A firm that leases equipment to police forces and airports needs a tracked bomb disposal robot. An operator at a safe distance drives it to a suspect object, looks at it from several sides, opens or moves it and carries it away. The work ranges from heavy packages to zips and wires in corners too tight for whatever lifts a suitcase. The robot meets stairs, narrow aisles, overhead lockers, rain and hosing down.

Leased units change hands often. They get dropped off kerbs, knocked against door frames and returned dirty. Nothing loose may hang out to snag. A blow to the lifting gear should not wreck its drive, and a load must stay held if power fails. Crews change batteries in the field without tools; the firm's workshop changes worn or damaged parts. Anyone standing beside the robot must be able to stop it.

It is driven by radio, or by the crews' existing cable, which ends in a four-pole M12 D-coded plug.

The maker is a mid-sized robotics company with its own machine shop, assembly hall and electronics bench. Its suppliers cover castings, welding, sheet metal, plastics and rubber, composites, printing, gears, heat treatment, coatings, circuit boards and standard drives.

| Target | Value |
|---|---|
| Yearly volume | 200 |
| Mass, ready to run | at most 37 kg |
| Width | at most 600 mm |
| Lift at full reach, straight ahead | 6 kg |
| Lift close in | 16 kg |
| Reach ahead of the tracks | at least 1.2 m |
| Reach above the floor | at least 1.5 m |
| Width of package gripped | at least 140 mm |
| Speed on the flat | at least 1.5 m/s |
| Stairs | 40°, risers of 200 mm |
| Running time | 2 h |
| Supply | 24 V nominal |
| Protection | IP65 |

**Design reasoning**

**A light robot with a long lever**

The hardest demand is 6 kg at full reach. I place the load point 1,476 mm from the shoulder, so the load alone asks 6 × 9.81 × 1.476 = 87 N·m. I estimate another 64 N·m for the arm's own weight, about 150 in all.

Abeam, the tracks cannot resist that. Robot and load weigh about 45 kg, and the belt's outer edge is 234 mm from the middle: 45 × 9.81 × 0.234 = 103 N·m. The full load is therefore for work ahead only, and the controller holds the arm's moment under 85 N·m to the side.

**A riser taller than the wheels**

Plain tracks would need wheels of about 400 mm to put their axle level with a 200 mm riser, and hull and arm would rise with them. I keep wheels of 144 mm, 166 over the cleats, and add a driven flipper on each side, 276 mm from axle to tip. Raised 38°, its tip axle stands 253 mm above the floor. Lowered, the flippers become outriggers and move the front support about 274 mm forward. Without them the 6 kg lift tips the robot. The controller limits the arm's moment by the flippers' angle and the hull's tilt too, since a cross slope eats into the 103 N·m, and keeps the flippers down while a lift needs them; the values have to be worked out and tested.

One steel shaft of 25 mm joins both flippers through the hollow track hubs. This rules out track motors in line with the wheels, so they sit behind the axle and drive by toothed belt. At 40° each track needs 39.4 × 9.81 × sin 40° / 2 × 0.0734 = 9.1 N·m. The motor gives 5.2 × 44/20 = 11.4.

The flipper servo gives 24 N·m, and gears of 17 and 60 teeth raise that to 85. The whole robot on the flipper tips would ask 39.4 × 9.81 × 0.276 = 107, within the 160 N·m peak. A friction clutch slips at 165 N·m, so a fall onto a flipper spares the gears. What a drop off a kerb does to wheels, axles and hull has to be found by drop tests, and whatever breaks made stronger.

**Three links, with motors inside the tubes**

Two links could reach the place but not choose the gripper's angle there. I use three: 610 mm, 608 mm and a short wrist link. They fold in a Z, side by side.

A servo in line with the shoulder or elbow would add 160 mm to a drum 74 mm long. I put it in the arm tube instead. A worm stage of 7.5:1 turns the corner, and a strain wave set of 160:1 follows. The servo's 0.27 N·m × 1,200 is 324 N·m before losses; I expect about 170 after them.

The reducer is rated 140 N·m on average and 229 at repeated peaks. Full-reach lifts at the shoulder exceed the average. So does 16 kg at the elbow with the forearm level: 157 N × 0.866 m = 136, plus about 22 for the arm. These must be short lifts, then held on the spring brakes. A larger set does not fit the 95 mm drums. The wrist carries 157 × 0.258 = 41 N·m against 45 rated.

The tubes are 7075, 50 × 2 mm. A clamp alone could slip, so at each end of the upper arm four 8 mm pins carry the moment. At 229 N·m each pin bears 229,000 / (4 × 17) = 3.4 kN, or 210 MPa on the tube's wall, under half the alloy's yield of about 500.

**A turret that gives way**

A crossed roller bearing of 50 × 80 × 13 mm carries the arm. At 150 N·m it sees roughly 2 × 150 / 0.065 = 4.6 kN; the supplier must confirm its static rating. The slew servo's 11 N·m × 68/17 gives 44 before losses, rated 40. On a cross slope of 15° a 150 N·m arm asks 150 × sin 15° = 39. That leaves 1 N·m for an estimated weight and unmeasured losses, so the steepest slope on which it may turn has to be settled by measurement.

Direct meshing would put the motor 53 mm from the slew axis, and its 38 mm neck would cut into the bearing's 80 mm seat. An idler gear moves it clear. The large gear sits on a tolerance ring that slips at 70 N·m when the arm is knocked sideways.

**A strong hand and a fine one**

Exchangeable tools would leave the robot without a hand in mid-task. I mount a large gripper at one end of the wrist link and a small one on a boom at the other; the wrist swings either forward. The price is length: about 870 mm between closed tips.

Parallelogram links keep the jaws parallel up to 162 mm. Each large jaw presses with 300 N, so holding 157 N needs friction of 157 / 600 = 0.26, which suits rubber pads. The M8 lead screw has a lead angle near 3° and locks itself, so the grip survives a power cut.

**Grit outside, water outside**

Each track belt is natural rubber on two endless aramid plies, with slots between its cleats to shed grit. The lower run rests on two rows of 13 rollers. A greased shield stands before each hub's outer lip seal, which runs on a hardened sleeve.

The closed front hull and rear block are joined by two ducts along an open, drained bay. Gaskets of 1.5 mm are squeezed to 1.2 under the deck, hatch and rear lid.

**Processes for 200 a year**

This volume does not carry casting dies for a family of different hull and joint parts. Side plates, walls, joint housings and links are milled from aluminium: 6061 where size governs, 7075 where load does. Bearing seats that must line up are cut in one set-up where the tool can reach. The tub is 1.9 mm 5052 sheet, laser-cut, with two bends.

Drive and idler wheels are different: six a robot make 1,200 a year, and they share one body. They are injection moulded in polyurethane. Their spokes taper from 2.9 mm at the middle to 2.4 at both faces to leave the mould, and slides form the guide groove. Belts are pressed and cured. Motors, reducers, worm pairs, bearings, cameras and radio are bought.

**Power and wires that turn with the joints**

Two packs of 25.2 V and 10 Ah lie within the track loops. The stop button drops two relays in the drive supply and takes away the track drives' enable; spring brakes then hold. The only button sits on the rear face, between the tracks and 69 mm above the floor. It isn't shown that anyone beside the robot can reach it in time; if trials say no, each side needs a button too.

The crews' cable fits the four-pole M12 D-coded socket at the rear.

Arm wires pass through a slip ring, the hollow joints and the tubes, so none hangs outside. A spare coil in each tube lets the servos come out.

**Assembly and service**

The slew drive, flipper drive and inner walls form one frame, which drops into the tub. Bulkhead, rear block and nose follow, then side plates, boards, running gear, flippers and deck. The arm joints are built on the bench.

In service the whole arm leaves by four screws and one plug. A battery comes out by three thumb screws and a pull strap, with the flippers swung forward. A hatch opens onto the fuses.

**Verdict on each target**

- Volume, 200 a year: suits these processes; not costed.
- Mass: missed, about 39.4 kg against 37, and the arm's clutches will add to that. I know no cheap cure: will the buyer accept the excess, or pay for lighter materials?
- Width: met, 2 × (295.5 + 0.5 + 3) = 598 mm nominal over the axle caps. Shaft ends and flipper hubs 1 mm longer on each side would make it 600, with nothing in hand for tolerance.
- 6 kg at full reach: within the joints' peak ratings for short lifts ahead; stability on the flippers to be tested.
- 16 kg close in: within the joints' ratings for short lifts with the package's centre at the jaws; the drives' losses, the robot's stability and the grip on wet or oily packages to be tested.
- Reach ahead: met, 1,378 mm from the tracks' front to the load point.
- Reach up: met, 1,691 mm.
- Package width: met, 162 mm.
- Speed: met by calculation, 1,340°/s at 73.4 mm = 1.7 m/s.
- Stairs: the slope's torque is within the motors' rating before belt drag; drag, grip and balance to be tested.
- Running time: to be tested; 504 Wh allows 252 W on average.
- Supply: met, 25.2 V.
- IP65: to be tested.

Three compromises remain: little payload to the side, joints that may move full loads only briefly, and only about 28.5 mm under the belly screws.

One need is missed: a blow from above can wreck the drives of shoulder, elbow and wrist. Each of these joints needs a slip clutch at its output, set above its lifts and below its reducer's momentary limit, which adds mass and length. The joint's angle must be read on the load's side of the clutch, or a slip would mislead the controller's limits. The room for the clutches and the torques at which they slip have to be worked out.

The model that follows still lacks these clutches. They hold up its release, as do the values of the controller's limits, the reach to the stop button and the answer on mass.

design.py (build123d, millimetres) builds the pieces and their assembly, and ends with product, the parts list, where each made piece names the folder of its shop programs. Its other words: bodies: what moves as one, the first standing still; joins: how the copies of a body hold; joints: a tree, each at 0 in the pose drawn; stops: copies that meet at the end of a range; loops: pins that close a linkage; couples: gears, screws, belts and cables; order: each copy with the way it comes from, and how far; show: about six seconds of the product at work; yearly: how many are made in a year; spec: the ratings, loads, sizes and flows of such a product; drives: what moves each axis; tools: tool points with their payload; harnesses: wires and cables with their ends, holds and runs, cut to length. Part 1 of 6:

FILE: design.py
"""Tracked bomb disposal robot: two tracks, two flippers, and a three-link arm with two grippers.

The front axle stands over x = 0, the rear is toward +x and the robot's left side toward -y.
"""
from collections import defaultdict
from contextlib import contextmanager
from functools import cache
from math import acos, asin, atan, cos, degrees, pi, radians, sin, sqrt, tan
from types import SimpleNamespace as Sizes

from build123d import *


LEFT, RIGHT = SIDES = (-1, 1)
X, Y, Z = Vector(1, 0, 0), Vector(0, 1, 0), Vector(0, 0, 1)
CLEAR = {2: 2.4, 2.5: 2.9, 3: 3.4, 4: 4.5, 5: 5.5, 6: 6.6}  # ISO 273 medium
SHRINK, PRESS, SEAT, SLIP = 0.05, 0.03, 0.01, 0.04  # on a diameter: interference of hubs, of large and of small bearings, and clearance
SLIDE = 0.02  # where a bearing goes in on its shaft, the standing outer ring slides into an H7 seat, so that no fitting force crosses the balls
SNAP = {20: (19.2, 1.75, 1.2), 40: (39, 2.3, 1.5), 70: (68.8, 2.3, 1.5)}  # lugless snap rings, type WR: groove, wall and thickness


def circle_of(pcd, count, start=0, centre=(0, 0)):
    return [(centre[0] + pcd / 2 * cos(a), centre[1] + pcd / 2 * sin(a)) for a in (radians(start + 360 * k / count) for k in range(count))]


def grid(us, vs):
    return [(u, v) for u in us for v in vs]


def both(*sizes):
    return [side * size for size in sizes for side in SIDES]


# Running gear
AXLE_Z, WHEELBASE = 83, 576
WHEEL_R, WHEEL_W, WHEEL_TEETH, WHEEL_SPOKES, WHEEL_HUB_W, WHEEL_BORE = 72, 40, 44, 18, 24, 42
SPLINE_W, SPLINE_ROOT, IDLER_BEARING, IDLER_FLANGE, TIP_BEARING, END_PLAY, CAP_THREAD = 8, 18, (25, 42, 9), 68, (12, 24, 6), 0.2, 18
BELT_T, TOOTH_R, CLEAT_H, CLEAT_T, LUG_H, GRIT_SLOT = 3, 2, 8, 5, 6, (20, 3)
CORD_LINE, CORD_T, CORD_START = 1.35, 0.7, 3  # the plies, from the belt's inner face and its middle; on this line belts and wheels share a pitch of 10.47
TRACK_Y, TRACK_W, TRACK_CLEATS, TRACK_TEETH = 196, 76, 39, 154
FLIPPER_Y, FLIPPER_W, FLIPPER_CLEATS, FLIPPER_TEETH = 266, 48, 22, 88
FLIPPER_L, FLIPPER_ANGLE, TIP_R, PLATE_Y, PLATE_T = 276, 38, 40, 287, 7
ROLLER_D, ROLLER_W, ROLLER_Y, ROLLER_PITCH, ROLLER_SCREW, ROLLER_RACE = 22, 12, 213, 33, 5, (8.5, 8)
LANE, LANE_DROP = (16.5, 30), WHEEL_R - ROLLER_D / 2  # a track's rollers run in two lanes without teeth, so far from its middle
ROLLER_DROP, INNER_ROLLER_Y = LANE_DROP - TOOTH_R, ROLLER_Y - sum(LANE)
ROLLER_X = [90 + ROLLER_PITCH * k for k in range(13)]
RETURN_X, RETURN_SCREWS = (95, 315), [(40, -11), (60, -11)]
BEAM_X, BEAM_Y, INNER_BEAM_Y, INNER_BEAM_SCREWS_X = (78, 498), ROLLER_Y - 5, INNER_ROLLER_Y - 5, (108, 270, 338, 470)
SHELF_X, SHELF_SCREWS_Z, SHELF_TOE = (100, 278, 462), (40, 55), 4  # brackets from the side plates to the roller beams
IDLER_SCREWS, TENSION_X, TENSION_SCREWS = grid(both(10), both(27)), -54, grid([0], both(10))
TAPER = degrees(asin((WHEEL_R - TOOTH_R - TIP_R) / FLIPPER_L))  # of each run of a flipper's belt
COMB_AT, COMB_POSTS, COMB_ROLLERS = 145, both(28, 63), both(17, 51)
TIP_SCREWS, FLIPPER_HUB_SCREWS, FLIPPER_DOWELS = [(FLIPPER_L - 14 - 18 * k, -17 - 2.5 * k) for k in range(3)], circle_of(42, 4, 45), circle_of(43, 2)

# Hull
HALF, WALL, FLOOR, TOP, NOSE_X, TAIL_X = 150, 8, 34, 139, -60, 598
INSIDE, EDGE = HALF - WALL, HALF - WALL / 2
TUB_T, TUB_R, CHIN, SKIN_TOP, LID_T, GASKET_T, SQUEEZED = 1.9, 2.5, 28, 114, 3.04, 1.5, 1.2
DECK_X, DECK_Z = (-33, 270), TOP + SQUEEZED + LID_T
BULKHEAD_X, REAR_X, REAR_TOP, REAR_WALL = DECK_X[1] - WALL / 2, 507, 88, 4
HATCH_Z, HATCH, HATCH_OPENING, HATCH_SCREWS = 86.5, (239, 102), (218, 80), grid(both(25, 75), both(45)) + grid(both(114), both(26))
DUCT_Y, DUCT_Z, DUCT_W, DUCT_H, DUCT_WALL, DUCT_END = 132, 46.5, 20, 25, 1.5, (129, 51)
RIB_Y, RIB_SCREWS_Z, LAMP_Y, LAMP_Z, LAMP_X, WINDOW_SCREWS = 37, (72, 109), 85, 128, -68, grid(both(34), both(8))
RAIL_X, RAIL_H, RAIL_SCREWS_X, POST_X, POST_SCREWS, GRIP_AT = (14, 228), 25, (82, 104, 204), 55, both(4.5), (19, 51)
GRIP_L, GRIP_HOLE = 124, 18
REST_Y, REST_SCREWS, REST_TOP = -58, grid(both(31), (46, 58)), 168
CRADLE, CRADLE_HALF, REST_PAD_T, STOWED = (10, 153, 20), 22, 3, 1  # the upper arm lies in the cradle so many degrees below level
BATTERY_AT, BATTERY_BOX = (177, 77.5), (126, 84, 77)
BATTERY_FLOOR_SCREWS, BATTERY_EARS, BATTERY_KNOBS, BATTERY_PLUG = grid([-48], both(32.5)), grid([76], both(34)), grid([67], both(20)), (42, 0)
BATTERY_NOSE, BATTERY_WINDOW, SPONGE_T, SPONGE_SQUEEZED = (-66, 0), (-56, 25, -26.5, 26.5, 3.5), 3, 2
DRIVE_AT, DRIVE_BOX, DRIVE_SCREWS = (409, 52), (86, 36, 63), grid(both(22), [10])
CONTROLLER_AT, CONTROLLER_H, CABLE_WAY_X, CABLE_WAY = (416, 49), 20, 377, (17, 18, 6)  # under the drive box
ANTENNA_Y, ANTENNA_Z, ANTENNA_FOOT, ANTENNA_LEAN, ANTENNA_SPLAY, ANTENNA_L = 122, 66, 46, 8, 2, 440  # the whips stand behind the stowed elbow
PANEL_Z, STOP_Y, SWITCH_Y, VENT_Y, TETHER_Y = 69, -78, -40, 40, 78
NOSE_SCREWS, BULKHEAD_SCREWS, REAR_SCREWS = [(-52, 110), (-31, 133)], grid([BULKHEAD_X], (74, 122)), grid((524, 582), [46])
DECK_SCREWS = dict(nose=grid([-28], both(45, 105)), sides=grid((-14, 244), both(EDGE)), bulkhead=grid([BULKHEAD_X - 0.5], both(38, 114)))
REAR_LID_SCREWS = grid((REAR_X + 4.5, TAIL_X - 4.5), (0, *both(62, 124)))
TUB_SCREWS = dict(sides=grid((-14, 62, 170, 290, 470, 560), both(EDGE)), bulkhead=grid([BULKHEAD_X], both(60)), walls=grid((50, 170), both(117)), rear=grid((REAR_X + 4.5, TAIL_X - 4.5), both(102)))
SKIN_SCREWS, BELLY_SCREWS = grid(both(EDGE), [88]), TUB_SCREWS["bulkhead"] + TUB_SCREWS["walls"]
DRAIN_D, DRAINS = 12, grid((DECK_X[1] + 10, REAR_X - 8), both(112))  # in the corners of the open bay

# Drives in the hull
WALL_Y, WALL_T, WALL_END, SHAFT_D, SHAFT_BORE, SHAFT_HEX = 112, 10, 180, 25, 16, 22
HUB_D, HUB_SEAT, HUB_SPIGOT, HUB_END, HUB_SCREWS = 45, 58, 63, 281.5, circle_of(74, 6)
HUB_START, SHAFT_BEARING, SHAFT_SEAL = 113, (SHAFT_D, 37, 10), (SHAFT_D, 32, 4)  # two rows of balls take the flipper gear's tooth force
SHAFT_SEAL_Y = HUB_START + SHAFT_BEARING[2] + 1
HUB_STEP, SEAL_END, MAZE_D, MAZE_L, MAZE_GAP = 163, 172, 62, 6, 0.5  # outboard of its bearing the hub carries a sleeve for the seal, with a shield over the housing's nose
PULLEY_TEETH, PULLEY_PITCH, PULLEY_Y, TRACK_MOTOR_X, MOTOR_SCREWS = (44, 20), 5, 131.5, 143.7, circle_of(52, 4, 45)
BELT_TAKE_UP, WALL_POSTS = 2, [(39, 124), (74, 40.5), (162, 112), (158, 40.5)]
TRACK_SCREWS = circle_of(52, 4)  # a key reaches all four past the taut belt
HUB_KEY, INPUT_KEY = Sizes(size=(14, 6, 14), shaft=4, hub=2.1), Sizes(size=(5, 3, 10), shaft=1.9, hub=1.2)  # DIN 6885-3, with the depths of their keyways
FLIP = Sizes(module=1.5, teeth=60, pinion=17, y=92, width=16, dip=12, face=76, journal=20, bore=40.5, thread=40, flats=34, plate=4.76, spring=5.2, hub=(-13.5, 19), key=32)
FLIP.reach = FLIP.module * (FLIP.teeth + FLIP.pinion) / 2
FLIP.motor = (FLIP.reach * cos(radians(FLIP.dip)), AXLE_Z - FLIP.reach * sin(radians(FLIP.dip)))
SLEW = Sizes(x=15, module=1.25, teeth=68, idler=29, pinion=17, lines=(-85, -10), z=125, width=11, roller=(50, 80, 13), shoulders=(57, 74), bearing=107.2, nip=0.2, foot=102, face=116,
             top=146, well=125, neck=70, pilot=46, clutch=(67.5, 8), can=56)
SLEW.stud = circle_of(SLEW.module * (SLEW.teeth + SLEW.idler), 1, SLEW.lines[0], (SLEW.x, 0))[0]  # an idler sets the motor clear of the bearing's seat
SLEW.motor = circle_of(SLEW.module * (SLEW.idler + SLEW.pinion), 1, SLEW.lines[1], SLEW.stud)[0]
SLEW.pinion_z, SLEW.pinion_w, SLEW.bearing_top = SLEW.z - 0.5, SLEW.width + 1, SLEW.bearing + SLEW.roller[2]
STUD = Sizes(d=12, collar=19, root=0.5, needles=(16, 10), shim=(18, 0.5), clip=(11.5, 15.7, 1), end=105)
STUD.clip_z = SLEW.pinion_z + SLEW.pinion_w + END_PLAY + STUD.shim[1]
SLEW_RING_SCREWS, SLEW_MOTOR_SCREWS, RETAINER_SCREWS, STRAP_SCREWS = circle_of(88, 10, 18), circle_of(32, 3, 60), circle_of(38, 10), grid([-10], both(42.5))
SLEW_RING_D, SLEW_RING_FLATS, SLEW_RING_T, RETAINER_T, CAMERA_TIE = 100, 95, 4, 3, (33, -87)
STRAP_Z, SLEW_READER_R, SLEW_READER_ANGLE = SLEW.foot - LID_T, 26, -30  # the read head stands clear of the flipper motor
FOOT_SCREWS = [circle_of(60, 1, angle)[0] for angle in (7, 75, 105, 173)]  # all clear of the shoulder's drum, so that the arm comes off in one piece
BRIDGE_Z, BRIDGE_SCREWS, BRIDGE_DOWELS, HANGER_SCREWS = (104, 119), grid((67, 79, 91), [111]), grid((56, 102), [111]), grid((56, 66, 85), [FLIP.face + 3.5])
READER_SCREWS, TIES = grid([36], both(7)), grid([236], both(126)) + grid((105, 160), [-14])
COMPUTER_AT, COMPUTER_SCREWS, RADIO_X, RADIO_SCREWS = (85, -13), grid([0], both(85)), 545, grid([-18], both(50))
BEARER, BEARER_X, BEARER_Z = (15, 8), (WALL_END, DECK_X[1] - WALL), FLOOR + 17  # the main board hangs between the inner walls and the bulkhead, clear of the floor
BEARER_SCREWS = grid(both(116), [BEARER_Z - BEARER[1] / 2])
MAIN_BOARD, MAIN_BOARD_AT, MAIN_BOARD_HOLES, BOARD_T = (72, 190), (sum(BEARER_X) / 2, 0, BEARER_Z + 5), grid(both(31), (-90, 0, 90)), 1.6

# Arm
SHOULDER_Z, UPPER_L, UPPER_ANGLE, UPPER_Y, FORE_L, FORE_ANGLE, FORE_Y = 215, 610, 16, -48, 608, 14.5, -103
TUBE_D, TUBE_WALL, SOCKET_D, SLIT, EAR_L, EAR_ANGLE, WEB_X = 50, 2, 54, 1.5, 14, 35, (64.5, 67)
# A collar is clamped first and takes up the play. Then ground pins, each in a saddle nut of its own, go into reamed holes of socket and tube;
# they set the joint axes parallel and carry the arm's moment on the full thickness of both walls, with 215 MPa at the reducer's peak
SHEAR_AT, SHEAR_ANGLE, SHEAR_D, SHEAR_SEAT, SHEAR_STUD, SADDLE_Z, ABOVE, BELOW = 11, 45, 8, 22.3, 5, (4.5, 17.5), 180, 0
SEAT_T, CAP_BORE, CAP_Z, GROMMET_D, GROMMET_Z = 8.5, 45, 24, 10.5, 14
FITTING_BACK, FITTING_FLOOR, FITTING_END = 49, 56, 78  # the floor of the forearm's socket leads the elbow's moment into the neck
# Pitch joints: z runs along the axis from the worm's plane to the output
DRUM_FACE, COVER_T, CARRIER_Z, JOINT_BOARD_Z, INPUT_D, INPUT_END, QUILL_D, QUILL_BORE, QUILL_Z = -28, 3, -10, -15, 14, 26.5, 8, 6.4, -18.5
MAGNET, SENSOR_R = (QUILL_D, 14, 5), 10  # the ring magnet ends flush with the quill and stands through the board, beside its angle sensor
LARGE = Sizes(name="Joint", drum=95, offset=20, floor=46, end=76, saddles=(ABOVE, BELOW), bore=86, ratio=160, out=48, hub=76, pilot=(46, 2), out_screws=(5, circle_of(36, 8, 22.5)),
              spline=85, spline_z=10, spline_w=10, pcd=75, screw=4, cup=63.5, cup_z=41.8, boss=(40, 20, 5.3), cup_holes=circle_of(30, 8), wave_hub=25,
              roller=(70, 86, 8), roller_z=30, ring_t=5, ring_screws=(2.5, circle_of(90.5, 8, 22.5)),
              module=0.8, teeth=30, lead_angle=12, worm_bearing=(8, 16, 5), nose=19, flange=33, neck=32, ears=70, motor=(32, 5), motor_screws=(3, circle_of(26, 3, 60)), lead=(13, -19.5),
              dowel=(6, circle_of(57, 1, 22.5)), sockets=[(10, -26), (14, 20), (18, -11)], ways=(10, 10, 4), nut=(78, 74.8))
SMALL = Sizes(name="Wrist", drum=70, offset=7, floor=34, end=62, saddles=(ABOVE,), bore=61, ratio=120, out=41, hub=56, pilot=(28, 3), out_screws=(3, circle_of(50.5, 8, 22.5)),
              spline=60, spline_z=9, spline_w=6.5, pcd=54, screw=3, cup=43.2, cup_z=36.9, boss=(27.2, 11, 3.6), cup_holes=circle_of(19, 6), wave_hub=18.8,
              roller=(50, 61, 5), roller_z=29, ring_t=5, ring_screws=(2, circle_of(65.5, 8, 22.5)),
              module=0.7, teeth=28, lead_angle=16, worm_bearing=(6, 13, 5), nose=15.5, flange=28, neck=26, ears=90, motor=(26, 3), motor_screws=(2, circle_of(21, 3, 60)), lead=(3, -19.5),
              dowel=(4, circle_of(39, 1)), sockets=[(4.2, -20.5), (12.5, 14), (11.5, -11.5)], ways=(6, 6, 4), nut=(56, 53.3))
WORM_STARTS, WORM_L, WHEEL_FACE, INPUT_KEY_Z, COVER_SCREW_Z, COVER_SCREW_ANGLES = 4, 14, 8, 10, -24, (90, 190, 270)
SERVO_L, TANG_SLOT, SKIRT, EAR_T = dict(shoulder=160, elbow=160, wrist=100), 4.8, 3.5, 4
NIP, NUT_PITCH, NUT_RELIEF = 0.2, 0.75, (-0.4, 1.1)  # a crossed roller bearing's outer ring stands proud of its housing; a ring nut clamps the inner one
SEAL_CORD, GLAND_Z, GLAND_DEPTH = 1.5, (1.9, 3.9), 1.25  # the greased O-ring in which a hub turns
for size in (LARGE, SMALL):
    size.worm_d = size.module * WORM_STARTS / sin(radians(size.lead_angle))
    size.centres = (size.worm_d + size.module * size.teeth / cos(radians(size.lead_angle))) / 2
    size.worm_lead = pi * size.worm_d * tan(radians(size.lead_angle))
    size.ring_z = size.roller_z + size.roller[2]
    size.motor_face, size.worm_seats, size.top = size.floor + 6, (12, size.floor - 11), size.out + size.pilot[1]
    size.posts, size.spline_screws = circle_of(size.pcd, 3, 90), circle_of(size.pcd, 6) + circle_of(size.pcd, 3, 30)[1:]
    size.cup_dowels = size.cup_holes[::len(size.cup_holes) // 2]
    size.cup_screws = [p for p in size.cup_holes if p not in size.cup_dowels]
    size.ear_r = size.neck / 2 + 3
    size.ear_tip = round(min(size.ear_r + 2.5, TUBE_D / 2 - 0.1 - size.centres + size.offset), 1)
    size.ear_screws = [circle_of(2 * size.ear_r, 1, angle)[0] for angle in both(size.ears)]

# Link 3: from the middle of the wrist box, on the wrist axis
BOX_X, BOX_HALF, BOX_H, CHEEK_T, FLANGE_T, FLANGE_SCREWS = (-64, 151), 45, 35, 4, 5, grid(both(29), both(27))
CHEEK_SCREWS, CHEEK_BOSSES = grid((-39, 75, 145), both(29.5)), grid((-5, 95), both(15))
BOOM_D, BOOM_X, SLEEVE_D, SLEEVE_X, SLEEVE_PIN_X = 38, (196, 347), 52, (139, 220), 145
HEAD_X, HEAD_HALF, HEAD_Z, HEAD_SCREWS = (347, 428), 18, (-17, 56), [(351.5, 51.5), (423, 51.5), (416, 21)]
HOOD_X, HOOD_HALF, HOOD_H, HOOD_SCREWS, LENS_Z = (-10, 91), 36, 55, grid((-5, 87), both(31)), 66
DRIVER_WAYS = HOOD_SCREWS[:1] + HOOD_SCREWS[2:]  # plugged holes under the hood's screws
CHIN_CAMERA_Y, CHIN_CAMERA_SCREWS = 25, grid((-11, -4), [32])
HAND_BOARD, HAND_BOARD_AT, HAND_BOARD_HOLES = (70, 62), (36, 0, BOX_H + 5), grid(both(31), both(27))
# Grippers: z runs from the palm's back to the tips, x across the jaws
MAIN = Sizes(name="Main", at=-68, way=-1, inner=(14, 34), outer=(32, 28), link=90, crank=20, angle=23, opening=162, face=7, pin=5, eye=12, palm=36, slot=14, ear=7, base=8, knob=10, yoke=(17, 10.2),
             screw=8, pitch=1.25, cord=1.5, thrust=(8, 19, 7), pilot=12, head=44, bearing=(40, 52, 7), seats=(-16, -48), motor=(32, 80, 6), motor_z=-22, tail=-116, tail_d=20, ring=(42, 20), wall=(-140, -146),
             roll=(40, 100, 12), key=4, tail_screw=(4, 8), roll_screws=(3, circle_of(31, 4, 45)), palm_screws=(5, grid(both(16), [0])), jaw=(42, 107),
             stop_screw=(4, 8), stop_washer=(4.3, 12, 1), peg=(3, 18.5), gap=-1, lift=3)
FINE = Sizes(name="Small", at=431, way=1, inner=(8, 20), outer=(19, 16), link=34, crank=11, angle=15, opening=61, face=4.5, pin=3, eye=7, palm=22, slot=9, ear=4, base=5, knob=5.5, yoke=(10, 5),
             screw=5, pitch=0.8, cord=1, thrust=(5, 10, 4), pilot=7, head=24, bearing=(20, 27, 4), seats=(-3, -25), motor=(16, 34, 3), motor_z=-15, tail=-64, tail_d=9, ring=(22, 12), wall=(-79, -84),
             roll=(22, 86, 5), key=2, tail_screw=(2.5, 6), roll_screws=(2, circle_of(17, 4, 45)), palm_screws=(2.5, grid(both(7.5), [0])), jaw=(18, 88),
             stop_screw=(2.5, 6), stop_washer=(2.7, 8, 0.8), peg=(2, 9.6), gap=0.2, lift=0)
for size in (MAIN, FINE):
    size.shut, size.open = (degrees(asin((gap / 2 + size.face - size.inner[0]) / size.link)) for gap in (size.gap, size.opening))
    size.middle = round((size.shut + size.open) / 2) - size.lift  # the main jaws squeeze their pads with the yoke still 0.8 off the palm
    size.yoke_z = size.outer[1] + size.crank * sin(radians(size.angle - size.middle))
    size.stop_z = round(size.outer[1] + size.crank * sin(radians(size.open - size.middle)) + size.yoke[1], 1)
WAY_W, WAY_SPAN, WAY_R, RELIEF_R = 14, 28, 3.3, 1.5  # the main yoke slides in two ways of the palm, which take a load on one jaw off the screw
CRANK_WAIST, CRANK_BLEND = 14, 8  # a main crank widens from its waist to the eye and blends into its link, within the palm
PAD_PEGS, THUMB_Z = grid(both(12), (50, 99)), 33

AL, HARD_AL, SHEET_AL, STEEL, BRONZE, POM = "aluminium 6061-T6", "aluminium 7075-T6", "aluminium 5052-H32", "alloy steel 42CrMo4", "phosphor bronze", "acetal (POM)"
GREY, DARK, BLACK, RUBBER = "#4b4b4d anodised", "#343436 anodised", "#262627 plastic", "#2e2e2f rubber"
PIECES = {}


def listed(entry):
    def enter(function):
        folder = function.__name__.removeprefix("make_")
        PIECES[folder.replace("_", " ").capitalize()] = entry if "bought" in entry else {"folder": folder, **entry}
        return cache(function)
    return enter


def made(material, finish=GREY, **more):
    return listed({"material": material, "finish": finish, **more})


def bought(name, grams, finish="steel", material="steel", **more):
    return listed({"bought": name, "grams": grams, "finish": finish, "material": material, **more})


def thread(d, start, end, male=False, pitch=None):
    return {"male": male, "d": d, "pitch": pitch or {2: 0.4, 2.5: 0.45, 3: 0.5, 4: 0.7, 5: 0.8, 8: 1.25, 18: 2}[d], "from": start, "to": end}


def face_threads(d, points, depth):
    return [thread(d, (*p, 0), (*p, -depth)) for p in points]


# Features. Sketches across x are drawn in (y, z), across y in (x, z), across z in (x, y).

CUT, CENTRE = Mode.SUBTRACT, [(0, 0)]
ALONG = {"x": X, "y": Y, "z": Z}


def across(axis, level):
    return {"x": Plane.YZ.offset(level), "y": Plane.XZ.offset(-level), "z": Plane.XY.offset(level)}[axis]


def rect(u0, u1, v0, v1, r=0):
    return [(u0, v0, r), (u1, v0, r), (u1, v1, r), (u0, v1, r)]


def about(centre, width, height, r=0):
    return rect(centre[0] - width / 2, centre[0] + width / 2, centre[1] - height / 2, centre[1] + height / 2, r)


def outline(corners):
    """A face from corners (u, v) or (u, v, radius); a negative radius is a chamfer."""
    points, ends = [Vector(c[0], c[1]) for c in corners], []
    for k, corner in enumerate(corners):
        here, r = points[k], corner[2] if len(corner) > 2 else 0
        back, on = (points[k - 1] - here).normalized(), (points[(k + 1) % len(points)] - here).normalized()
        half = radians(back.get_angle(on)) / 2
        run = r / tan(half) if r > 0 else -r
        ends.append((here + back * run, here + (back + on).normalized() * (r / sin(half) - r) if r > 0 else None, here + on * run))
    with BuildSketch(mode=Mode.PRIVATE) as sketch:
        with BuildLine():
            for k, (start, middle, end) in enumerate(ends):
                if (start - ends[k - 1][2]).length > 1e-6:
                    Line(ends[k - 1][2], start)
                if middle is not None:
                    ThreePointArc(start, middle, end)
                elif (end - start).length > 1e-6:
                    Line(start, end)
        make_face()
    return sketch.face()


def pad(axis, start, end, *outlines, mode=Mode.ADD):
    faces = [outline(corners) for corners in outlines]
    with BuildSketch(across(axis, start)) as sketch:
        add(faces)
    extrude(sketch.sketch, end - start, dir=ALONG[axis], mode=mode)


def pocket(axis, start, end, *outlines):
    pad(axis, start, end, *outlines, mode=CUT)


def boss(axis, start, end, d, points=CENTRE, mode=Mode.ADD):
    with BuildSketch(across(axis, start)) as sketch:
        with Locations(*points):
            Circle(d / 2)
    extrude(sketch.sketch, end - start, dir=ALONG[axis], mode=mode)


def holes(axis, start, end, d, points=CENTRE):
    boss(axis, start, end, d, points, CUT)


def cones(axis, level, way, wide, narrow, points=CENTRE):
    """90 degree countersinks or lead-ins in the face at that level, which looks along way."""
    with Locations(*[Plane(across(axis, level).from_local_coords(p), z_dir=ALONG[axis] * -way) for p in points]):
        Cone(wide / 2, narrow / 2, (wide - narrow) / 2, align=(Align.CENTER, Align.CENTER, Align.MIN), mode=CUT)


def sunk_holes(axis, face, back, m, points):
    """For ISO 10642 screws."""
    holes(axis, face, back, CLEAR[m], points)
    cones(axis, face, 1 if face > back else -1, 2.24 * m, CLEAR[m], points)


def bored_holes(axis, face, seat, back, m, points):
    """Counterbored for ISO 4762 screws."""
    holes(axis, face, back, CLEAR[m], points)
    holes(axis, face, seat, {2: 4.3, 2.5: 5.1, 3: 6.1, 4: 7.6, 5: 9.2, 6: 11}[m], points)


def turned(*profile, mode=Mode.ADD):
    """Revolves corners (diameter, z) or (diameter, z, chamfer) about z."""
    face = outline([(c[0] / 2, c[1], -c[2] if len(c) > 2 else 0) for c in profile])
    with BuildSketch(Plane.XZ) as sketch:
        add(face)
    revolve(sketch.sketch, Axis.Z, mode=mode)


def snap_groove(d, z, way, beyond, seat=0):
    """Corners of the groove for a snap ring that bears at z; past it the shaft goes on with the diameter beyond."""
    floor, _, thick = SNAP[d]
    return [(d + seat, z), (floor, z), (floor, z + way * (thick + 0.1)), (beyond, z + way * (thick + 0.1))]


def quarters(corners):
    """An outline and its three copies a quarter turn apart."""
    return [[(u * c - v * s, u * s + v * c, r) for u, v, r in corners] for c, s in ((1, 0), (0, 1), (-1, 0), (0, -1))]


def spun(corners, angle):
    c, s = cos(radians(angle)), sin(radians(angle))
    return [(u * c - v * s, u * s + v * c, r) for u, v, r in corners]


def hexagon(flats, turn=0):
    return circle_of(flats / cos(pi / 6), 6, turn)


def truss(u0, u1, v0, v1, bays, rib, r):
    """Triangular pockets that leave a zigzag of ribs."""
    step, out = (u1 - u0) / bays, []
    for k in range(bays):
        a, b = u0 + k * step + rib / 2, u0 + (k + 1) * step - rib / 2
        low, high = (v0, v1) if k % 2 else (v1, v0)
        lift = rib * (high - low) / (b - a)
        out += [[(a + rib, low, r), (b, low, r), (b, high - lift, r)], [(a, low + lift, r), (b - rib, high, r), (a, high, r)]]
    return out


def gear_face(module, teeth, helix=0, backlash=0.1, shift=0):
    """Involute teeth of 20 degrees, one of them on +x; shift draws the cutter back by so many mm."""
    pitch = module * teeth / cos(radians(helix)) / 2
    pressure = atan(tan(radians(20)) / cos(radians(helix)))
    base, root, tip = pitch * cos(pressure), pitch - 1.25 * module + shift, pitch + module + shift / 2
    half = lambda r: (pi / 2 / teeth + (shift * tan(pressure) - backlash / 2) / pitch) + (tan(pressure) - pressure) - (tan(acos(base / r)) - acos(base / r))
    polar = lambda r, a: (r * cos(a), r * sin(a))
    foot, edges = max(base, root + shift / 5), []
    for k in range(teeth):
        a = 2 * pi * k / teeth
        for side in SIDES:
            edges.append(Edge.make_three_point_arc(*[polar(r, a + side * half(r)) for r in (foot, (foot + tip) / 2, tip)]))
            if foot > root:
                edges.append(Edge.make_line(polar(root, a + side * half(foot)), polar(foot, a + side * half(foot))))
        edges.append(Edge.make_line(polar(tip, a - half(tip)), polar(tip, a + half(tip))))
        edges.append(Edge.make_line(polar(root, a + half(foot)), polar(root, a + 2 * pi / teeth - half(foot))))
    return Face(Wire(edges))


def spur_teeth(module, teeth, start, end, backlash=0.1):
    extrude(gear_face(module, teeth, backlash=backlash).moved(Pos(0, 0, start)), end - start, dir=Z)


def loop_face(r0, r1, length):
    """What a belt encloses round two wheels, at the origin and at x = length."""
    lean = asin((r0 - r1) / length)
    touch = lambda x, r, side: (x + r * sin(lean), side * r * cos(lean))
    return Face(Wire([Edge.make_three_point_arc((-r0, 0), (-r0 * sqrt(0.5), -r0 * sqrt(0.5)), touch(0, r0, -1)), Edge.make_line(touch(0, r0, -1), touch(length, r1, -1)),
                      Edge.make_three_point_arc(touch(length, r1, -1), (length + r1, 0), touch(length, r1, 1)), Edge.make_line(touch(length, r1, 1), touch(0, r0, 1)),
                      Edge.make_three_point_arc(touch(0, r0, 1), (-r0 * sqrt(0.5), r0 * sqrt(0.5)), (-r0, 0))]))


def stations(r0, r1, length, count, shift=0):
    """Places on such a loop that lie evenly along the belt's cords, from behind the first wheel on; x points outward."""
    lean, r0, r1 = asin((r0 - r1) / length), r0 + CORD_LINE, r1 + CORD_LINE
    wrap, run, nose = r0 * (pi / 2 + lean), length * cos(lean), r1 * (pi / 2 - lean)
    whole, places = 2 * (wrap + run + nose), []
    for k in range(count):
        s = (k + shift) * whole / count % whole
        side, s = (-1, s) if s <= whole / 2 else (1, whole - s)
        if s < wrap + run:
            places.append(Rot(0, 0, side * (180 - degrees(min(s, wrap) / r0))) * Pos(r0, -side * max(s - wrap, 0)))
        else:
            places.append(Pos(length, 0) * Rot(0, 0, side * degrees((whole / 2 - s) / r1)) * Pos(r1, 0))
    return [place * Pos(-CORD_LINE, 0) for place in places]


@cache
def ring(bore, outside, width, edge=0):
    with BuildPart() as part:
        turned((bore, 0), (outside, 0, edge), (outside, width, edge), (bore, width))
    return part.part


def mirrored(piece, plane):
    with BuildPart() as part:
        add(piece)
        mirror(about=plane, mode=Mode.REPLACE)
    return part.part


# Hull

def moved(points, by):
    return [(u + by[0], v + by[1]) for u, v in points]


def on_right(points):
    return [p for p in points if p[1] > 0]


@made(AL, DARK)
def make_side_plate_right():
    with BuildPart() as part:
        pad("y", INSIDE, HALF, [(NOSE_X, FLOOR + CHIN, TUB_R), (NOSE_X + CHIN, FLOOR, TUB_R), (610, FLOOR, 4), (610, 97, 8), (590, 117, 8), (520, 117, 30), (385, TOP, 30), (-39, TOP), (NOSE_X, 118)])
        pocket("y", HALF, INSIDE + 2.5, *truss(46, 94, 47, 124, 1, 4, 4.5), *truss(284, 362, 47, 122, 2, 4, 4.5), *truss(364, 452, 74, 118, 1, 4, 4.5), rect(470, 510, 47, 108, 6))
        pocket("y", HALF, INSIDE + 2.5, rect(135, 243, 48, 105, 6))  # behind the battery
        holes("y", INSIDE, HALF, 6.5, moved(TRACK_SCREWS, (TRACK_MOTOR_X, AXLE_Z)))  # for the key to the track motor's screws
        sunk_holes("y", HALF, INSIDE, 5, WALL_POSTS)
        sunk_holes("y", INSIDE, HALF, 4, grid(SHELF_X, SHELF_SCREWS_Z))
        holes("y", INSIDE, HALF, 6.5, grid((530, 548), [107]))  # lashing eyes
        holes("y", INSIDE, HALF, HUB_SPIGOT, [(0, AXLE_Z)])
        pocket("y", INSIDE, HALF, about(moved([BATTERY_PLUG], BATTERY_AT)[0], 22, 14, 3.5), about((CABLE_WAY_X, DUCT_Z), *CABLE_WAY))  # cable ways
        tapped = moved(HUB_SCREWS, (0, AXLE_Z)) + moved(BATTERY_FLOOR_SCREWS + BATTERY_EARS, BATTERY_AT) + moved(DRIVE_SCREWS, DRIVE_AT)
        tapped += moved(IDLER_SCREWS, (WHEELBASE, AXLE_Z)) + moved(TENSION_SCREWS, (WHEELBASE + TENSION_X, AXLE_Z))
        holes("y", INSIDE, HALF, 4, tapped + [p for x in RETURN_X for p in moved(RETURN_SCREWS, (x, AXLE_Z + LANE_DROP))])
        sunk_holes("y", HALF, INSIDE, 4, NOSE_SCREWS + BULKHEAD_SCREWS + REAR_SCREWS)
        holes("z", FLOOR, FLOOR + 9, 3, on_right(TUB_SCREWS["sides"]))
        holes("z", TOP, TOP - 9, 3, on_right(DECK_SCREWS["sides"]))
        holes("z", TOP, TOP - 11, 4, grid(RAIL_SCREWS_X, [EDGE]))
        holes("x", NOSE_X, NOSE_X + 9, 3, SKIN_SCREWS[1:])
    return part.part


@made(AL, DARK)
def make_side_plate_left():
    return mirrored(make_side_plate_right(), Plane.XZ)


TUB_FLOOR_HOLES = sum(TUB_SCREWS.values(), []) + grid(SHELF_X, both(BEAM_Y)) + grid(INNER_BEAM_SCREWS_X, both(INNER_BEAM_Y)) + moved(RADIO_SCREWS, (RADIO_X, 0))
TUB_SKIN_HOLES = SKIN_SCREWS + grid(both(RIB_Y), RIB_SCREWS_Z)
ROLLER_WINDOW, ROLLER_WINDOWS = (14, 3), grid(ROLLER_X, both(TRACK_Y - sum(LANE) / 2))  # the inner rollers reach into the shelves and shed grit there


@made(SHEET_AL)
def make_tub():
    shift, under, front = TUB_T * tan(pi / 8), FLOOR - TUB_T, NOSE_X - TUB_T
    with BuildPart() as part:
        pad("y", -HALF, HALF, [(NOSE_X, SKIN_TOP), (NOSE_X, FLOOR + CHIN, TUB_R), (NOSE_X + CHIN, FLOOR, TUB_R), (TAIL_X, FLOOR), (TAIL_X, under),
                               (NOSE_X + CHIN - shift, under, TUB_R + TUB_T), (front, FLOOR + CHIN - shift, TUB_R + TUB_T), (front, SKIN_TOP)])
        pad("z", under, FLOOR, rect(*BEAM_X, -ROLLER_Y, ROLLER_Y, 3))  # shelves within the track loops
        holes("z", under, FLOOR, CLEAR[3], TUB_FLOOR_HOLES)
        holes("z", under, FLOOR, DRAIN_D, DRAINS)
        pocket("z", under, FLOOR, *[about(p, ROLLER_WINDOW[0], *ROLLER_WINDOW) for p in ROLLER_WINDOWS])
        holes("x", front, NOSE_X, CLEAR[3], TUB_SKIN_HOLES)
    return part.part


@made(SHEET_AL)
def make_belly_plate():  # bonded all over with epoxy, it doubles the floor of the closed bay against stones
    with BuildPart() as part:
        pad("z", 0, TUB_T, rect(NOSE_X + CHIN + 4, DECK_X[1] + 4, *both(WALL_Y + WALL_T + 2), 8))
        holes("z", 0, TUB_T, CLEAR[3], BELLY_SCREWS)
    return part.part


@made(AL, "aluminium")
def make_board_bearer():
    width, height = BEARER
    with BuildPart() as part:
        pad("y", *both(WALL_Y + WALL_T - 2), rect(0, width, BEARER_Z - height, BEARER_Z))
        holes("x", 0, width, CLEAR[3], BEARER_SCREWS)
        holes("z", BEARER_Z - height, BEARER_Z, 3, moved(MAIN_BOARD_HOLES[:3], (MAIN_BOARD_AT[0] - BEARER_X[0], 0)))
    return part.part


def lamp_window(centre, grow=0):
    return about(centre, 75 + grow, 23 + grow, 4 + grow / 2)


@made(AL)
def make_nose():
    with BuildPart() as part:
        pad("y", -INSIDE, INSIDE, [(NOSE_X, 102), (-23, 102), (-23, TOP), (-39, TOP), (-39, 118), (NOSE_X, 118)])
        pad("y", -46, 46, [(NOSE_X, 117), (-39, 117), (-39, 129), (-49, 129), (NOSE_X, 118)])
        pad("x", LAMP_X, -34, *[about((y, LAMP_Z + 0.5), 80, 28, -4)[:2] + about((y, LAMP_Z + 0.5), 80, 28, -2.5)[2:] for y in both(LAMP_Y)])  # camera and lamp housings
        pad("x", NOSE_X, -39, *[[(side * (LAMP_Y + y), z, r) for y, z, r in ((38, 117, 0), (45, 117, 0), (45, 118, 0), (40, 118, 4.2), (40, 123, 0), (38, 123, 0))] for side in SIDES])
        for y in both(26.5, 33.5):  # two pairs of ribs on the slope
            pad("y", y - 1, y + 1, [(NOSE_X, 117), (-49, 117), (-49, 129), (-52, 129), (NOSE_X, 121)])
        pocket("z", 129, 145, rect(-75, -34, -45, 45, 3.5))
        pocket("z", 141, 145, *[rect(-56, -37, y - 30, y + 30, 3.5) for y in both(LAMP_Y)])
        pocket("z", 100, 124, rect(-33, 0, -60, 60))
        pocket("z", 100, 127, rect(-45, 0, 50, 112, 4.5), rect(-45, 0, -112, -50, 4.5))
        bays = [p for y0, y1 in ((-124, -43), (-31, 31), (43, 124)) for p in ((-35, y0, 2), (-56, y0, 4.5), (-56, y1, 4.5), (-35, y1, 2))]
        pocket("z", 100, 114, [(0, -HALF), (-35, -HALF), *bays, (-35, HALF), (0, HALF)])
        holes("z", 100, SLEW.z + SLEW.width + 1, 92, [(SLEW.x, 0)])
        pocket("x", LAMP_X, LAMP_X + 2, *[lamp_window((y, LAMP_Z), 0.4) for y in both(LAMP_Y)])
        pocket("x", LAMP_X, LAMP_X + 17, *[about((y, LAMP_Z), 64, 16, 4.5) for y in both(LAMP_Y)])
        holes("x", LAMP_X, LAMP_X + 8, 2, [p for y in both(LAMP_Y) for p in moved(WINDOW_SCREWS, (y, LAMP_Z))])
        holes("x", LAMP_X + 17, -44, 6.5, grid(both(LAMP_Y - 24), [LAMP_Z - 4.5]))
        holes("x", NOSE_X, -33, CLEAR[3], grid(both(RIB_Y), RIB_SCREWS_Z[1:]))
        holes("z", TOP, TOP - 9, 3, DECK_SCREWS["nose"])
        for side in SIDES:
            holes("y", side * INSIDE, side * (INSIDE - 11), 4, NOSE_SCREWS)
    return part.part


@made("acrylic", "#3c3c40 plastic")
def make_nose_window():
    with BuildPart() as part:
        pad("z", 0, 2, lamp_window((0, 0)))
        holes("z", 0, 2, CLEAR[2], WINDOW_SCREWS)
    return part.part


@made(AL)
def make_nose_rib():
    with BuildPart() as part:
        pad("z", 0, 12, rect(-4.5, 4.5, 65, SKIN_TOP, 1))
        holes("z", 0, 12, 3, [(0, RIB_SCREWS_Z[0])])
        bored_holes("z", 12, 5, 0, 3, [(0, RIB_SCREWS_Z[1])])
    return part.part


@made(AL, DARK)
def make_bulkhead():
    with BuildPart() as part:
        pad("x", DECK_X[1] - WALL, DECK_X[1], rect(-INSIDE, INSIDE, FLOOR, TOP))
        pocket("x", DECK_X[1] - WALL, DECK_X[1], about((0, HATCH_Z), *HATCH_OPENING, 6))
        pocket("x", DECK_X[1] - WALL, DECK_X[1] - 2, *[about((y, 98), 19, 37, 6) for y in both(128.5)])
        holes("x", DECK_X[1] - WALL, DECK_X[1], 3, moved(HATCH_SCREWS, (0, HATCH_Z)) + BEARER_SCREWS)
        holes("x", DECK_X[1] - WALL, DECK_X[1], 16.5, grid(both(DUCT_Y), [DUCT_Z]))
        holes("z", TOP, TOP - 9, 3, DECK_SCREWS["bulkhead"])
        holes("z", FLOOR, FLOOR + 9, 3, TUB_SCREWS["bulkhead"])
        for side in SIDES:
            holes("y", side * INSIDE, side * (INSIDE - 11), 4, BULKHEAD_SCREWS)
    return part.part


@made(SHEET_AL, DARK)
def make_hatch():  # over the fuses and the main board
    with BuildPart() as part:
        pad("z", 0, TUB_T, about((0, 0), *HATCH, 4))
        holes("z", 0, TUB_T, CLEAR[3], HATCH_SCREWS)
    return part.part


@made("rubber EPDM", RUBBER)
def make_hatch_gasket():  # 40 Shore A like all gaskets
    with BuildPart() as part:
        pad("z", 0, GASKET_T, about((0, 0), *HATCH, 4))
        pocket("z", 0, GASKET_T, about((0, 0), *HATCH_OPENING, 6))
        holes("z", 0, GASKET_T, CLEAR[3], HATCH_SCREWS)
    return part.part


@made(SHEET_AL)
def make_deck():
    with BuildPart() as part:
        pad("z", 0, LID_T, rect(DECK_X[0], DECK_X[1] + 2, -HALF - 2, HALF + 2, 3))
        pad("z", 0, LID_T, *[about((DECK_X[1] + 2, y), 14, 10, 2) for y in both(RIB_Y)])  # tabs over the bay
        holes("z", 0, LID_T, SLEW.neck + 1, [(SLEW.x, 0)])
        holes("z", 0, LID_T, CLEAR[4], grid(RAIL_SCREWS_X, both(EDGE)))
        sunk_holes("z", LID_T, 0, 3, sum(DECK_SCREWS.values(), []))
    return part.part


@made("rubber EPDM", RUBBER)
def make_deck_gasket():
    with BuildPart() as part:
        pad("z", 0, GASKET_T, rect(*DECK_X, -HALF, HALF, 2))
        pocket("z", 0, GASKET_T, rect(-23, DECK_X[1] - WALL, -INSIDE, INSIDE, 2))
        holes("z", 0, GASKET_T, CLEAR[4], grid(RAIL_SCREWS_X, both(EDGE)))
        holes("z", 0, GASKET_T, CLEAR[3], sum(DECK_SCREWS.values(), []))
    return part.part


REAR_OPENING = rect(REAR_X + 9.5, TAIL_X - 9.5, 7.5 - INSIDE, INSIDE - 7.5, 7.5)


@made(AL, DARK)
def make_rear_block():
    x0, x1, y1, r = REAR_X + REAR_WALL, TAIL_X - REAR_WALL, INSIDE - 7, 5.8
    rib = lambda x, way, a, b: [(x, a - 5 * way, r), (x + 5 * way, a, 2), (x + 5 * way, b, 2), (x, b + 5 * way, r)]  # takes screws
    room = [(x0, -y1, r), *rib(x0, 1, -105, -86), *rib(x0, 1, -30, -24), *rib(x0, 1, 99, 105), (x0, y1, r), (x1, y1, r), *rib(x1, -1, 105, 99), *rib(x1, -1, -99, -105), (x1, -y1, r)]
    with BuildPart() as part:
        pad("z", FLOOR, REAR_TOP, rect(REAR_X, TAIL_X, -INSIDE, INSIDE))
        pocket("z", FLOOR, REAR_TOP - 7.5, room)
        pocket("z", FLOOR, REAR_TOP, REAR_OPENING)
        holes("z", REAR_TOP, REAR_TOP - 5.5, 3, REAR_LID_SCREWS)
        holes("z", FLOOR, FLOOR + 9, 3, TUB_SCREWS["rear"])
        holes("x", REAR_X, REAR_X + 12, 11.5, grid(both(DUCT_END[0]), DUCT_END[1:]))
        holes("x", REAR_X, x0 + 5, 4, moved(REST_SCREWS, (REST_Y, 0)))
        pocket("x", REAR_X, REAR_X + 1.2, *[about((y, REAR_TOP - 7.5), 54, 10, 3.5) for y in (18, 86)], *[about((y, REAR_TOP - 7.5), 7, 10, 3.3) for y in (52, 120)])
        holes("x", TAIL_X, TAIL_X - REAR_WALL, 10.2, grid(both(ANTENNA_Y), [ANTENNA_Z]))
        holes("x", TAIL_X, TAIL_X - REAR_WALL, 16.5, grid((STOP_Y, SWITCH_Y, 0, VENT_Y, TETHER_Y), [PANEL_Z]))  # 16 mm panel fittings
        for side in SIDES:
            holes("y", side * INSIDE, side * y1, 4, REAR_SCREWS)
    return part.part


@made(SHEET_AL)
def make_rear_lid():
    with BuildPart() as part:
        pad("z", 0, LID_T, rect(REAR_X + 0.2, TAIL_X + 1, 0.3 - INSIDE, INSIDE - 0.3, 2))
        sunk_holes("z", LID_T, 0, 3, REAR_LID_SCREWS)
    return part.part


@made("rubber EPDM", RUBBER)
def make_rear_gasket():
    with BuildPart() as part:
        pad("z", 0, GASKET_T, rect(REAR_X + 0.2, TAIL_X, 0.3 - INSIDE, INSIDE - 0.3, 2))
        pocket("z", 0, GASKET_T, REAR_OPENING)
        holes("z", 0, GASKET_T, CLEAR[3], REAR_LID_SCREWS)
    return part.part


@made("aluminium 6063-T6", DARK)
def make_duct():
    with BuildPart() as part:
        pad("x", DECK_X[1], REAR_X, about((0, 0), DUCT_H, DUCT_W))
        pocket("x", DECK_X[1], REAR_X, about((0, 0), DUCT_H - 2 * DUCT_WALL, DUCT_W - 2 * DUCT_WALL))
        pocket("z", DUCT_W / 2, 0, about((CABLE_WAY_X - 3, 0), CABLE_WAY[0] + 6, *CABLE_WAY[1:]))  # longer on the side that the leads come from
    return part.part


@made(AL, DARK)
def make_arm_rest():
    left, right = (CRADLE[0] + y for y in both(CRADLE_HALF))
    with BuildPart() as part:
        pad("x", -10, 0, [(-37, FLOOR + 1), (37, FLOOR + 1), (37, REST_TOP, 3), (right, REST_TOP, 4), CRADLE, (left, REST_TOP, 4), (-37, REST_TOP, 3)])
        pocket("x", -10, -2.5, *[about(p, 17, 24, 3.5) for p in grid((-22, 0, 22), (79, 108, 137))], *[about((y, 52), 20, 20, 3.5) for y in both(12.5)])
        bored_holes("x", -10, -5.5, 0, 4, REST_SCREWS)
    return part.part


@bought("self-adhesive EPDM strip 10 x 3, 70 Shore A, 46 long", 1.6, RUBBER, "rubber EPDM")
def make_rest_pad():  # lines the cradle
    (y, z, r), half = CRADLE, CRADLE_HALF - 2
    flank = atan((REST_TOP - z) / CRADLE_HALF)
    top, across_pad = z + half * tan(flank), Vector(-sin(flank), cos(flank)) * REST_PAD_T
    with BuildPart() as part:
        pad("x", -10, 0, [(y - half, top), CRADLE, (y + half, top), (y + half + across_pad.X, top + across_pad.Y),
                          (y, z + REST_PAD_T / cos(flank), r - REST_PAD_T), (y - half - across_pad.X, top + across_pad.Y)])
    return part.part


@made(AL)
def make_handle_rail():
    with BuildPart() as part:
        pad("y", -5, 5, [(RAIL_X[0], 0), (RAIL_X[1], 0), (RAIL_X[1], RAIL_H, 6), (RAIL_X[0], RAIL_H, 6)])
        pocket("y", -5, 5, rect(20, 43, 7, 17, 4.5), rect(119, 174, 7, 17, 4.5))
        bored_holes("z", RAIL_H, 18, 0, 4, grid(RAIL_SCREWS_X, [0]))
        bored_holes("z", 0, 17, RAIL_H, 4, [(POST_X + x, 0) for x in POST_SCREWS])
    return part.part

@made(AL, DARK)
def make_handle_post():
    y, z = GRIP_AT
    with BuildPart() as part:
        pad("x", -9, 9, [(-6, 0), (6, 0), (6, z - 22, 8), (y + 11, z - 9, 10), (y + 11, z + 11, 11), (y - 8, z + 11, 11), (-6, z - 12, 14)])
        for side in SIDES:  # one post serves both hands
            bored_holes("x", 9 * side, 3 * side, 0, 6, [GRIP_AT])
        holes("z", 0, 11, 4, grid(POST_SCREWS, [0]))
    return part.part


@made(AL)
def make_handle_bar():
    with BuildPart() as part:
        turned((0, GRIP_HOLE), (6, GRIP_HOLE), (6, 0), (20, 0, 0.5), (20, GRIP_L, 1.5), (0, GRIP_L))
    return part.part


@made(AL, DARK)
def make_battery_box():
    length, height, depth = BATTERY_BOX
    u, v = length / 2, height / 2
    with BuildPart() as part:
        pad("z", 0, depth, [(u + 19, -v, 6), (u + 19, -27, 2.5), (u + 9, -27, 7.5), (u + 9, 27, 7.5), (u + 19, 27, 2.5), (u + 19, v, 6), (-u, v, 8), (-u, 14, 10), (-u - 8, 5, 4), (-u - 8, -5, 4), (-u, -14, 10), (-u, -v, 8)])
        pocket("z", 3, depth, about((0, 0), length - 5, height - 5, 8))
        pocket("z", 0, 3, about(BATTERY_PLUG, 22, 14, 3.5), rect(*BATTERY_WINDOW))
        holes("z", 0, depth - 20, 8.5, grid([u + 3.25], (0, *both(10.5, 21, 31.5))))  # for lightness
        sunk_holes("z", 3, 0, 4, BATTERY_FLOOR_SCREWS)
        bored_holes("z", depth, 33, 0, 4, BATTERY_EARS)
        pocket("z", depth, depth - 3, *[about((x - 8, y), 6, 8, 2.5) for x, y in BATTERY_EARS])
        holes("z", depth, depth - 11, 4, BATTERY_KNOBS + [BATTERY_NOSE])
    return part.part


@made("rubber EPDM", RUBBER)
def make_battery_pad():
    with BuildPart() as part:
        pad("z", 0, GASKET_T, about((0, 0), 120.6, 78.6, 8))
        pocket("z", 0, GASKET_T, about(BATTERY_PLUG, 22, 14, 3.5), rect(*BATTERY_WINDOW))
    return part.part


def battery_cover(thickness):
    u, v = BATTERY_BOX[0] / 2, BATTERY_BOX[1] / 2
    pad("z", 0, thickness, [(u, -v, 6), (u, -27, 2), (u + 10, -27, 4), (u + 10, 27, 4), (u, 27, 2), (u, v, 6), (-u, v, 8), (-u, 14, 10), (-u - 9, 5, 4), (-u - 9, -5, 4), (-u, -14, 10), (-u, -v, 8)])
    holes("z", 0, thickness, CLEAR[4], BATTERY_KNOBS + [BATTERY_NOSE])


@made(SHEET_AL)
def make_battery_lid():
    with BuildPart() as part:
        battery_cover(LID_T)
    return part.part


@made("foam", RUBBER)
def make_battery_gasket():  # closed-cell EPDM sponge, whose 40 kPa bow the lid by 0.2; it also bears on the pack's rim
    with BuildPart() as part:
        battery_cover(SPONGE_T)
        pocket("z", 0, SPONGE_T, about((0, 0), 110, 68, 6))
    return part.part


@made(AL)
def make_drive_box():
    length, height, depth = DRIVE_BOX
    with BuildPart() as part:
        pad("z", 0, depth, about((0, 0), length, height, 4))
        pocket("z", 0, depth - 7, about((0, 0), length - 5, height - 5, 7.5))
        bored_holes("z", depth, depth - 4.5, depth - 7, 4, DRIVE_SCREWS)
    return part.part


# Running gear

@made(AL)
def make_roller_beam():
    with BuildPart() as part:
        pad("x", *BEAM_X, rect(-5, 5, FLOOR - TUB_T - 15, FLOOR - TUB_T))
        holes("y", -5, 5, ROLLER_SCREW, grid(ROLLER_X, [AXLE_Z - LANE_DROP]))
        holes("z", FLOOR - TUB_T, FLOOR - TUB_T - 9, 3, grid(SHELF_X + INNER_BEAM_SCREWS_X, [0]))  # one beam serves both rows
    return part.part


@made(AL, DARK)
def make_shelf_bracket():
    toe, top = FLOOR + SHELF_TOE, SHELF_SCREWS_Z[1] + 6
    with BuildPart() as part:
        pad("x", -4, 4, [(HALF, FLOOR), (ROLLER_Y, FLOOR), (ROLLER_Y, toe, 1), (BEAM_Y - 6, toe, 8), (HALF + 14, top, 4), (HALF, top)])
        holes("y", HALF, HALF + 11, 4, grid([0], SHELF_SCREWS_Z))
        holes("z", FLOOR, toe, CLEAR[3], [(0, BEAM_Y)])
    return part.part


ROLLER_UNIT = "acetal-tyred ball bearing 5 x 22 x 12, 625-2RS with extended inner ring, 670 N static"


@bought(ROLLER_UNIT, 6.5, "#48484a plastic", POM)
def make_roller():
    d, length = ROLLER_RACE
    with BuildPart() as part:
        turned((d + 0.1, 0.5), (ROLLER_D, 0.5, 1), (ROLLER_D, ROLLER_W, 1), (10, ROLLER_W), (10, length - 0.5), (d + 0.1, length - 0.5))
    return part.part


@bought(ROLLER_UNIT, 2.2, "blackened steel", "bearing steel")
def make_roller_race():
    return ring(ROLLER_SCREW + 0.05, *ROLLER_RACE)


@made(AL)
def make_return_bracket_left():
    reach = ROLLER_Y - HALF
    with BuildPart() as part:
        pad("z", 0, reach + 10, rect(32, 68, -17, -5, 6))
        pad("z", reach - 10, reach, [(-5, -5, 4.5), (30, -17, 8), (50, -17), (50, -5), (32, -5, 12), (3, 5, 5), (-5, 5, 4.5)])
        holes("z", reach - 10, reach, ROLLER_SCREW)
        bored_holes("z", reach + 10, 33, 0, 4, RETURN_SCREWS)
        pocket("z", reach + 10, reach + 7, about((50, -11), 9, 6, 2.5))
    return part.part


@made(AL)
def make_return_bracket_right():
    return mirrored(make_return_bracket_left(), Plane.XZ)


def wheel():
    hub, rim, groove = WHEEL_HUB_W / 2, WHEEL_W / 2, 2 * (WHEEL_R - LUG_H) - 1
    with BuildPart(mode=Mode.PRIVATE) as spoke:
        with BuildSketch(Plane.XZ):
            Polygon(*[(38 + side * half, side * z) for side in SIDES for z, half in ((-hub, 1.2), (0, 1.45), (hub, 1.2))], align=None)
        revolve(revolution_arc=53)
    with BuildPart(mode=Mode.PRIVATE) as rib:
        for z, half, start in ((0.5 - rim, 0.8, 67), (0.5 - hub, 0.95, 56.8), (0, 1.15, 56.8), (hub - 0.5, 0.95, 56.8), (rim - 0.5, 0.8, 67)):
            with BuildSketch(Plane.XY.offset(z)):
                Polygon((start, -half), (69, -half), (69, half), (start, half), align=None)
        loft(ruled=True)
    with BuildPart(mode=Mode.PRIVATE) as bead:  # fills the notch between spoke and ring, where the mould would have a knife edge
        turned((0, 0.5 - hub), (2.5, 0.5 - hub), (3, 0), (2.5, hub - 0.5), (0, hub - 0.5))
    with BuildPart() as part:
        turned((136.6, -rim), (2 * WHEEL_R, -rim), (2 * WHEEL_R, -5), (groove, -3), (groove, 3), (2 * WHEEL_R, 5), (2 * WHEEL_R, rim), (136.6, rim), (136, 8), (126, 4.5), (125.6, 0), (126, -4.5), (136, -8))
        holes("z", -rim, rim, 2 * TOOTH_R + 0.4, circle_of(2 * WHEEL_R, WHEEL_TEETH))
        turned((110.4, -hub), (114.4, -hub), (114.9, 0), (114.4, hub), (110.4, hub), (109.9, 0))
        turned((30, -hub), (50, -hub), (50.5, 0), (50, hub), (30, hub))
        with PolarLocations(0, WHEEL_SPOKES):
            add([Pos(33.5, 30.5) * Rot(0, 0, -107) * spoke.part, rib.part, Pos(55.3, -2.4) * bead.part])
    return part.part


@made("TPU", "#3a3a3c plastic")
def make_drive_wheel():  # polyurethane, 75 Shore D
    with BuildPart() as part:
        add(wheel())
        holes("z", *both(WHEEL_HUB_W / 2), WHEEL_BORE + 0.2)
        pad("z", *both(WHEEL_HUB_W / 2), *quarters(rect(SPLINE_ROOT + 0.2, WHEEL_BORE / 2 + 1, *both(SPLINE_W / 2 - 0.1))))
    return part.part


@made("TPU", "#3a3a3c plastic")
def make_idler_wheel():
    seat, hub = WHEEL_BORE - 0.4, WHEEL_HUB_W / 2  # stretched over its bearings; shoulder and cap keep them against the rib between them
    rib = hub - IDLER_BEARING[2]
    with BuildPart() as part:
        add(wheel())
        turned((0, -hub), (seat, -hub), (seat, -rib), (38.4, -rib), (38, 0), (38.4, rib), (seat, rib), (seat, hub), (0, hub), mode=CUT)
    return part.part


def grit_slots(r1, length, cleats):
    # Each slot runs along the nearest of the mould's four slides
    turns = [(place.position, place.orientation.Z, 90 * round(place.orientation.Z / 90)) for place in stations(WHEEL_R, r1, length, cleats, 0.625)]
    return [(Pos(at) * Rot(0, 0, pull), GRIT_SLOT[0] * cos(radians(outward - pull))) for at, outward, pull in turns]


@cache
def belt(r1, length, width, teeth, cleats, shift=0, lane=None):
    """A belt with drive teeth and guide lugs inside, arched cleats outside, and a grit slot between the cleats."""
    edge, top = width / 2 - 0.5, BELT_T + CLEAT_H
    with BuildPart(mode=Mode.PRIVATE) as cleat:
        pad("y", -CLEAT_T / 2, CLEAT_T / 2, [(1, -edge), (BELT_T + 1, -edge), (top, 11 - edge, 20), (top, edge - 11, 20), (BELT_T + 1, edge), (1, edge), (1, 4.5), (-LUG_H, 2.4), (-LUG_H, -2.4), (1, -4.5)])
    with BuildPart() as part:
        with BuildSketch():
            add(loop_face(WHEEL_R + BELT_T, r1 + BELT_T, length))
            add(loop_face(WHEEL_R, r1, length), mode=CUT)
        extrude(amount=width / 2, both=True)
        for low, high in [(-width / 2, -lane[1]), both(lane[0]), (lane[1], width / 2)] if lane else [both(width / 2)]:
            with BuildSketch(Plane.XY.offset(low)):
                with Locations(*stations(WHEEL_R, r1, length, teeth, shift)):
                    Circle(TOOTH_R)
            extrude(amount=high - low)
        with Locations(*stations(WHEEL_R, r1, length, cleats, 0.125)):
            add(cleat.part)
        add([place * Box(28, slot, GRIT_SLOT[1], mode=Mode.PRIVATE) for place, slot in grit_slots(r1, length, cleats)], mode=CUT)
    return part.part


def cord_ply(r1, length, width, *_):
    with BuildPart() as part:
        with BuildSketch(Plane.XY.offset(CORD_START)):
            for out, mode in ((CORD_LINE + CORD_T / 2, Mode.ADD), (CORD_LINE - CORD_T / 2, CUT)):
                add(loop_face(WHEEL_R + out, r1 + out, length), mode=mode)
        extrude(amount=width / 2 - CORD_START)
    return part.part


def corded(body, ply):
    """The rubber round two plies, one on each side of the grit slots."""
    with BuildPart() as part:
        add(body)
        add([ply, Rot(180, 0, 0) * ply], mode=CUT)
    return part.part


TRACK_BELT = (WHEEL_R, WHEELBASE, TRACK_W, TRACK_TEETH, TRACK_CLEATS, 0, LANE)
FLIPPER_BELT = (TIP_R + TOOTH_R, FLIPPER_L, FLIPPER_W, FLIPPER_TEETH, FLIPPER_CLEATS, FLIPPER_ANGLE * WHEEL_TEETH / 360 % 1)


@bought("endless woven aramid band 1613 x 35 x 0.7, dipped for bonding to rubber, 200 N a mm at 1% stretch", 42, RUBBER, "fabric")
def make_track_ply():
    return cord_ply(*TRACK_BELT)


@bought("endless woven aramid band 922 x 21 x 0.7, dipped for bonding to rubber, 200 N a mm at 1% stretch", 14, RUBBER, "fabric")
def make_flipper_ply():
    return cord_ply(*FLIPPER_BELT)


@made("rubber NR", RUBBER)
def make_track():
    return corded(belt(*TRACK_BELT), make_track_ply())


@made("rubber NR", RUBBER)
def make_flipper_belt():
    return corded(belt(*FLIPPER_BELT), make_flipper_ply())


IDLER_SEAT = TRACK_Y - WHEEL_HUB_W / 2
IDLER_END = IDLER_SEAT + WHEEL_HUB_W + END_PLAY


@made(HARD_AL, DARK, threads=[thread(CAP_THREAD, (0, 0, IDLER_END), (0, 0, IDLER_END - 20))])
def make_idler_axle():
    """Its four screws are reached between the wheel's spokes."""
    seat = IDLER_BEARING[0] - SLIP
    with BuildPart() as part:
        turned((CAP_THREAD - 2, HALF), (IDLER_FLANGE, HALF, 0.5), (IDLER_FLANGE, HALF + 9, 0.5), (28, HALF + 9), (28, IDLER_SEAT), (seat, IDLER_SEAT), (seat, IDLER_END, 0.5),
               (CAP_THREAD, IDLER_END), (CAP_THREAD, IDLER_END - 20), (CAP_THREAD - 2, IDLER_END - 20))
        pocket("z", HALF, HALF + 9, *[about(p, 10.5, 4.5, 2.25) for p in IDLER_SCREWS])
    return part.part
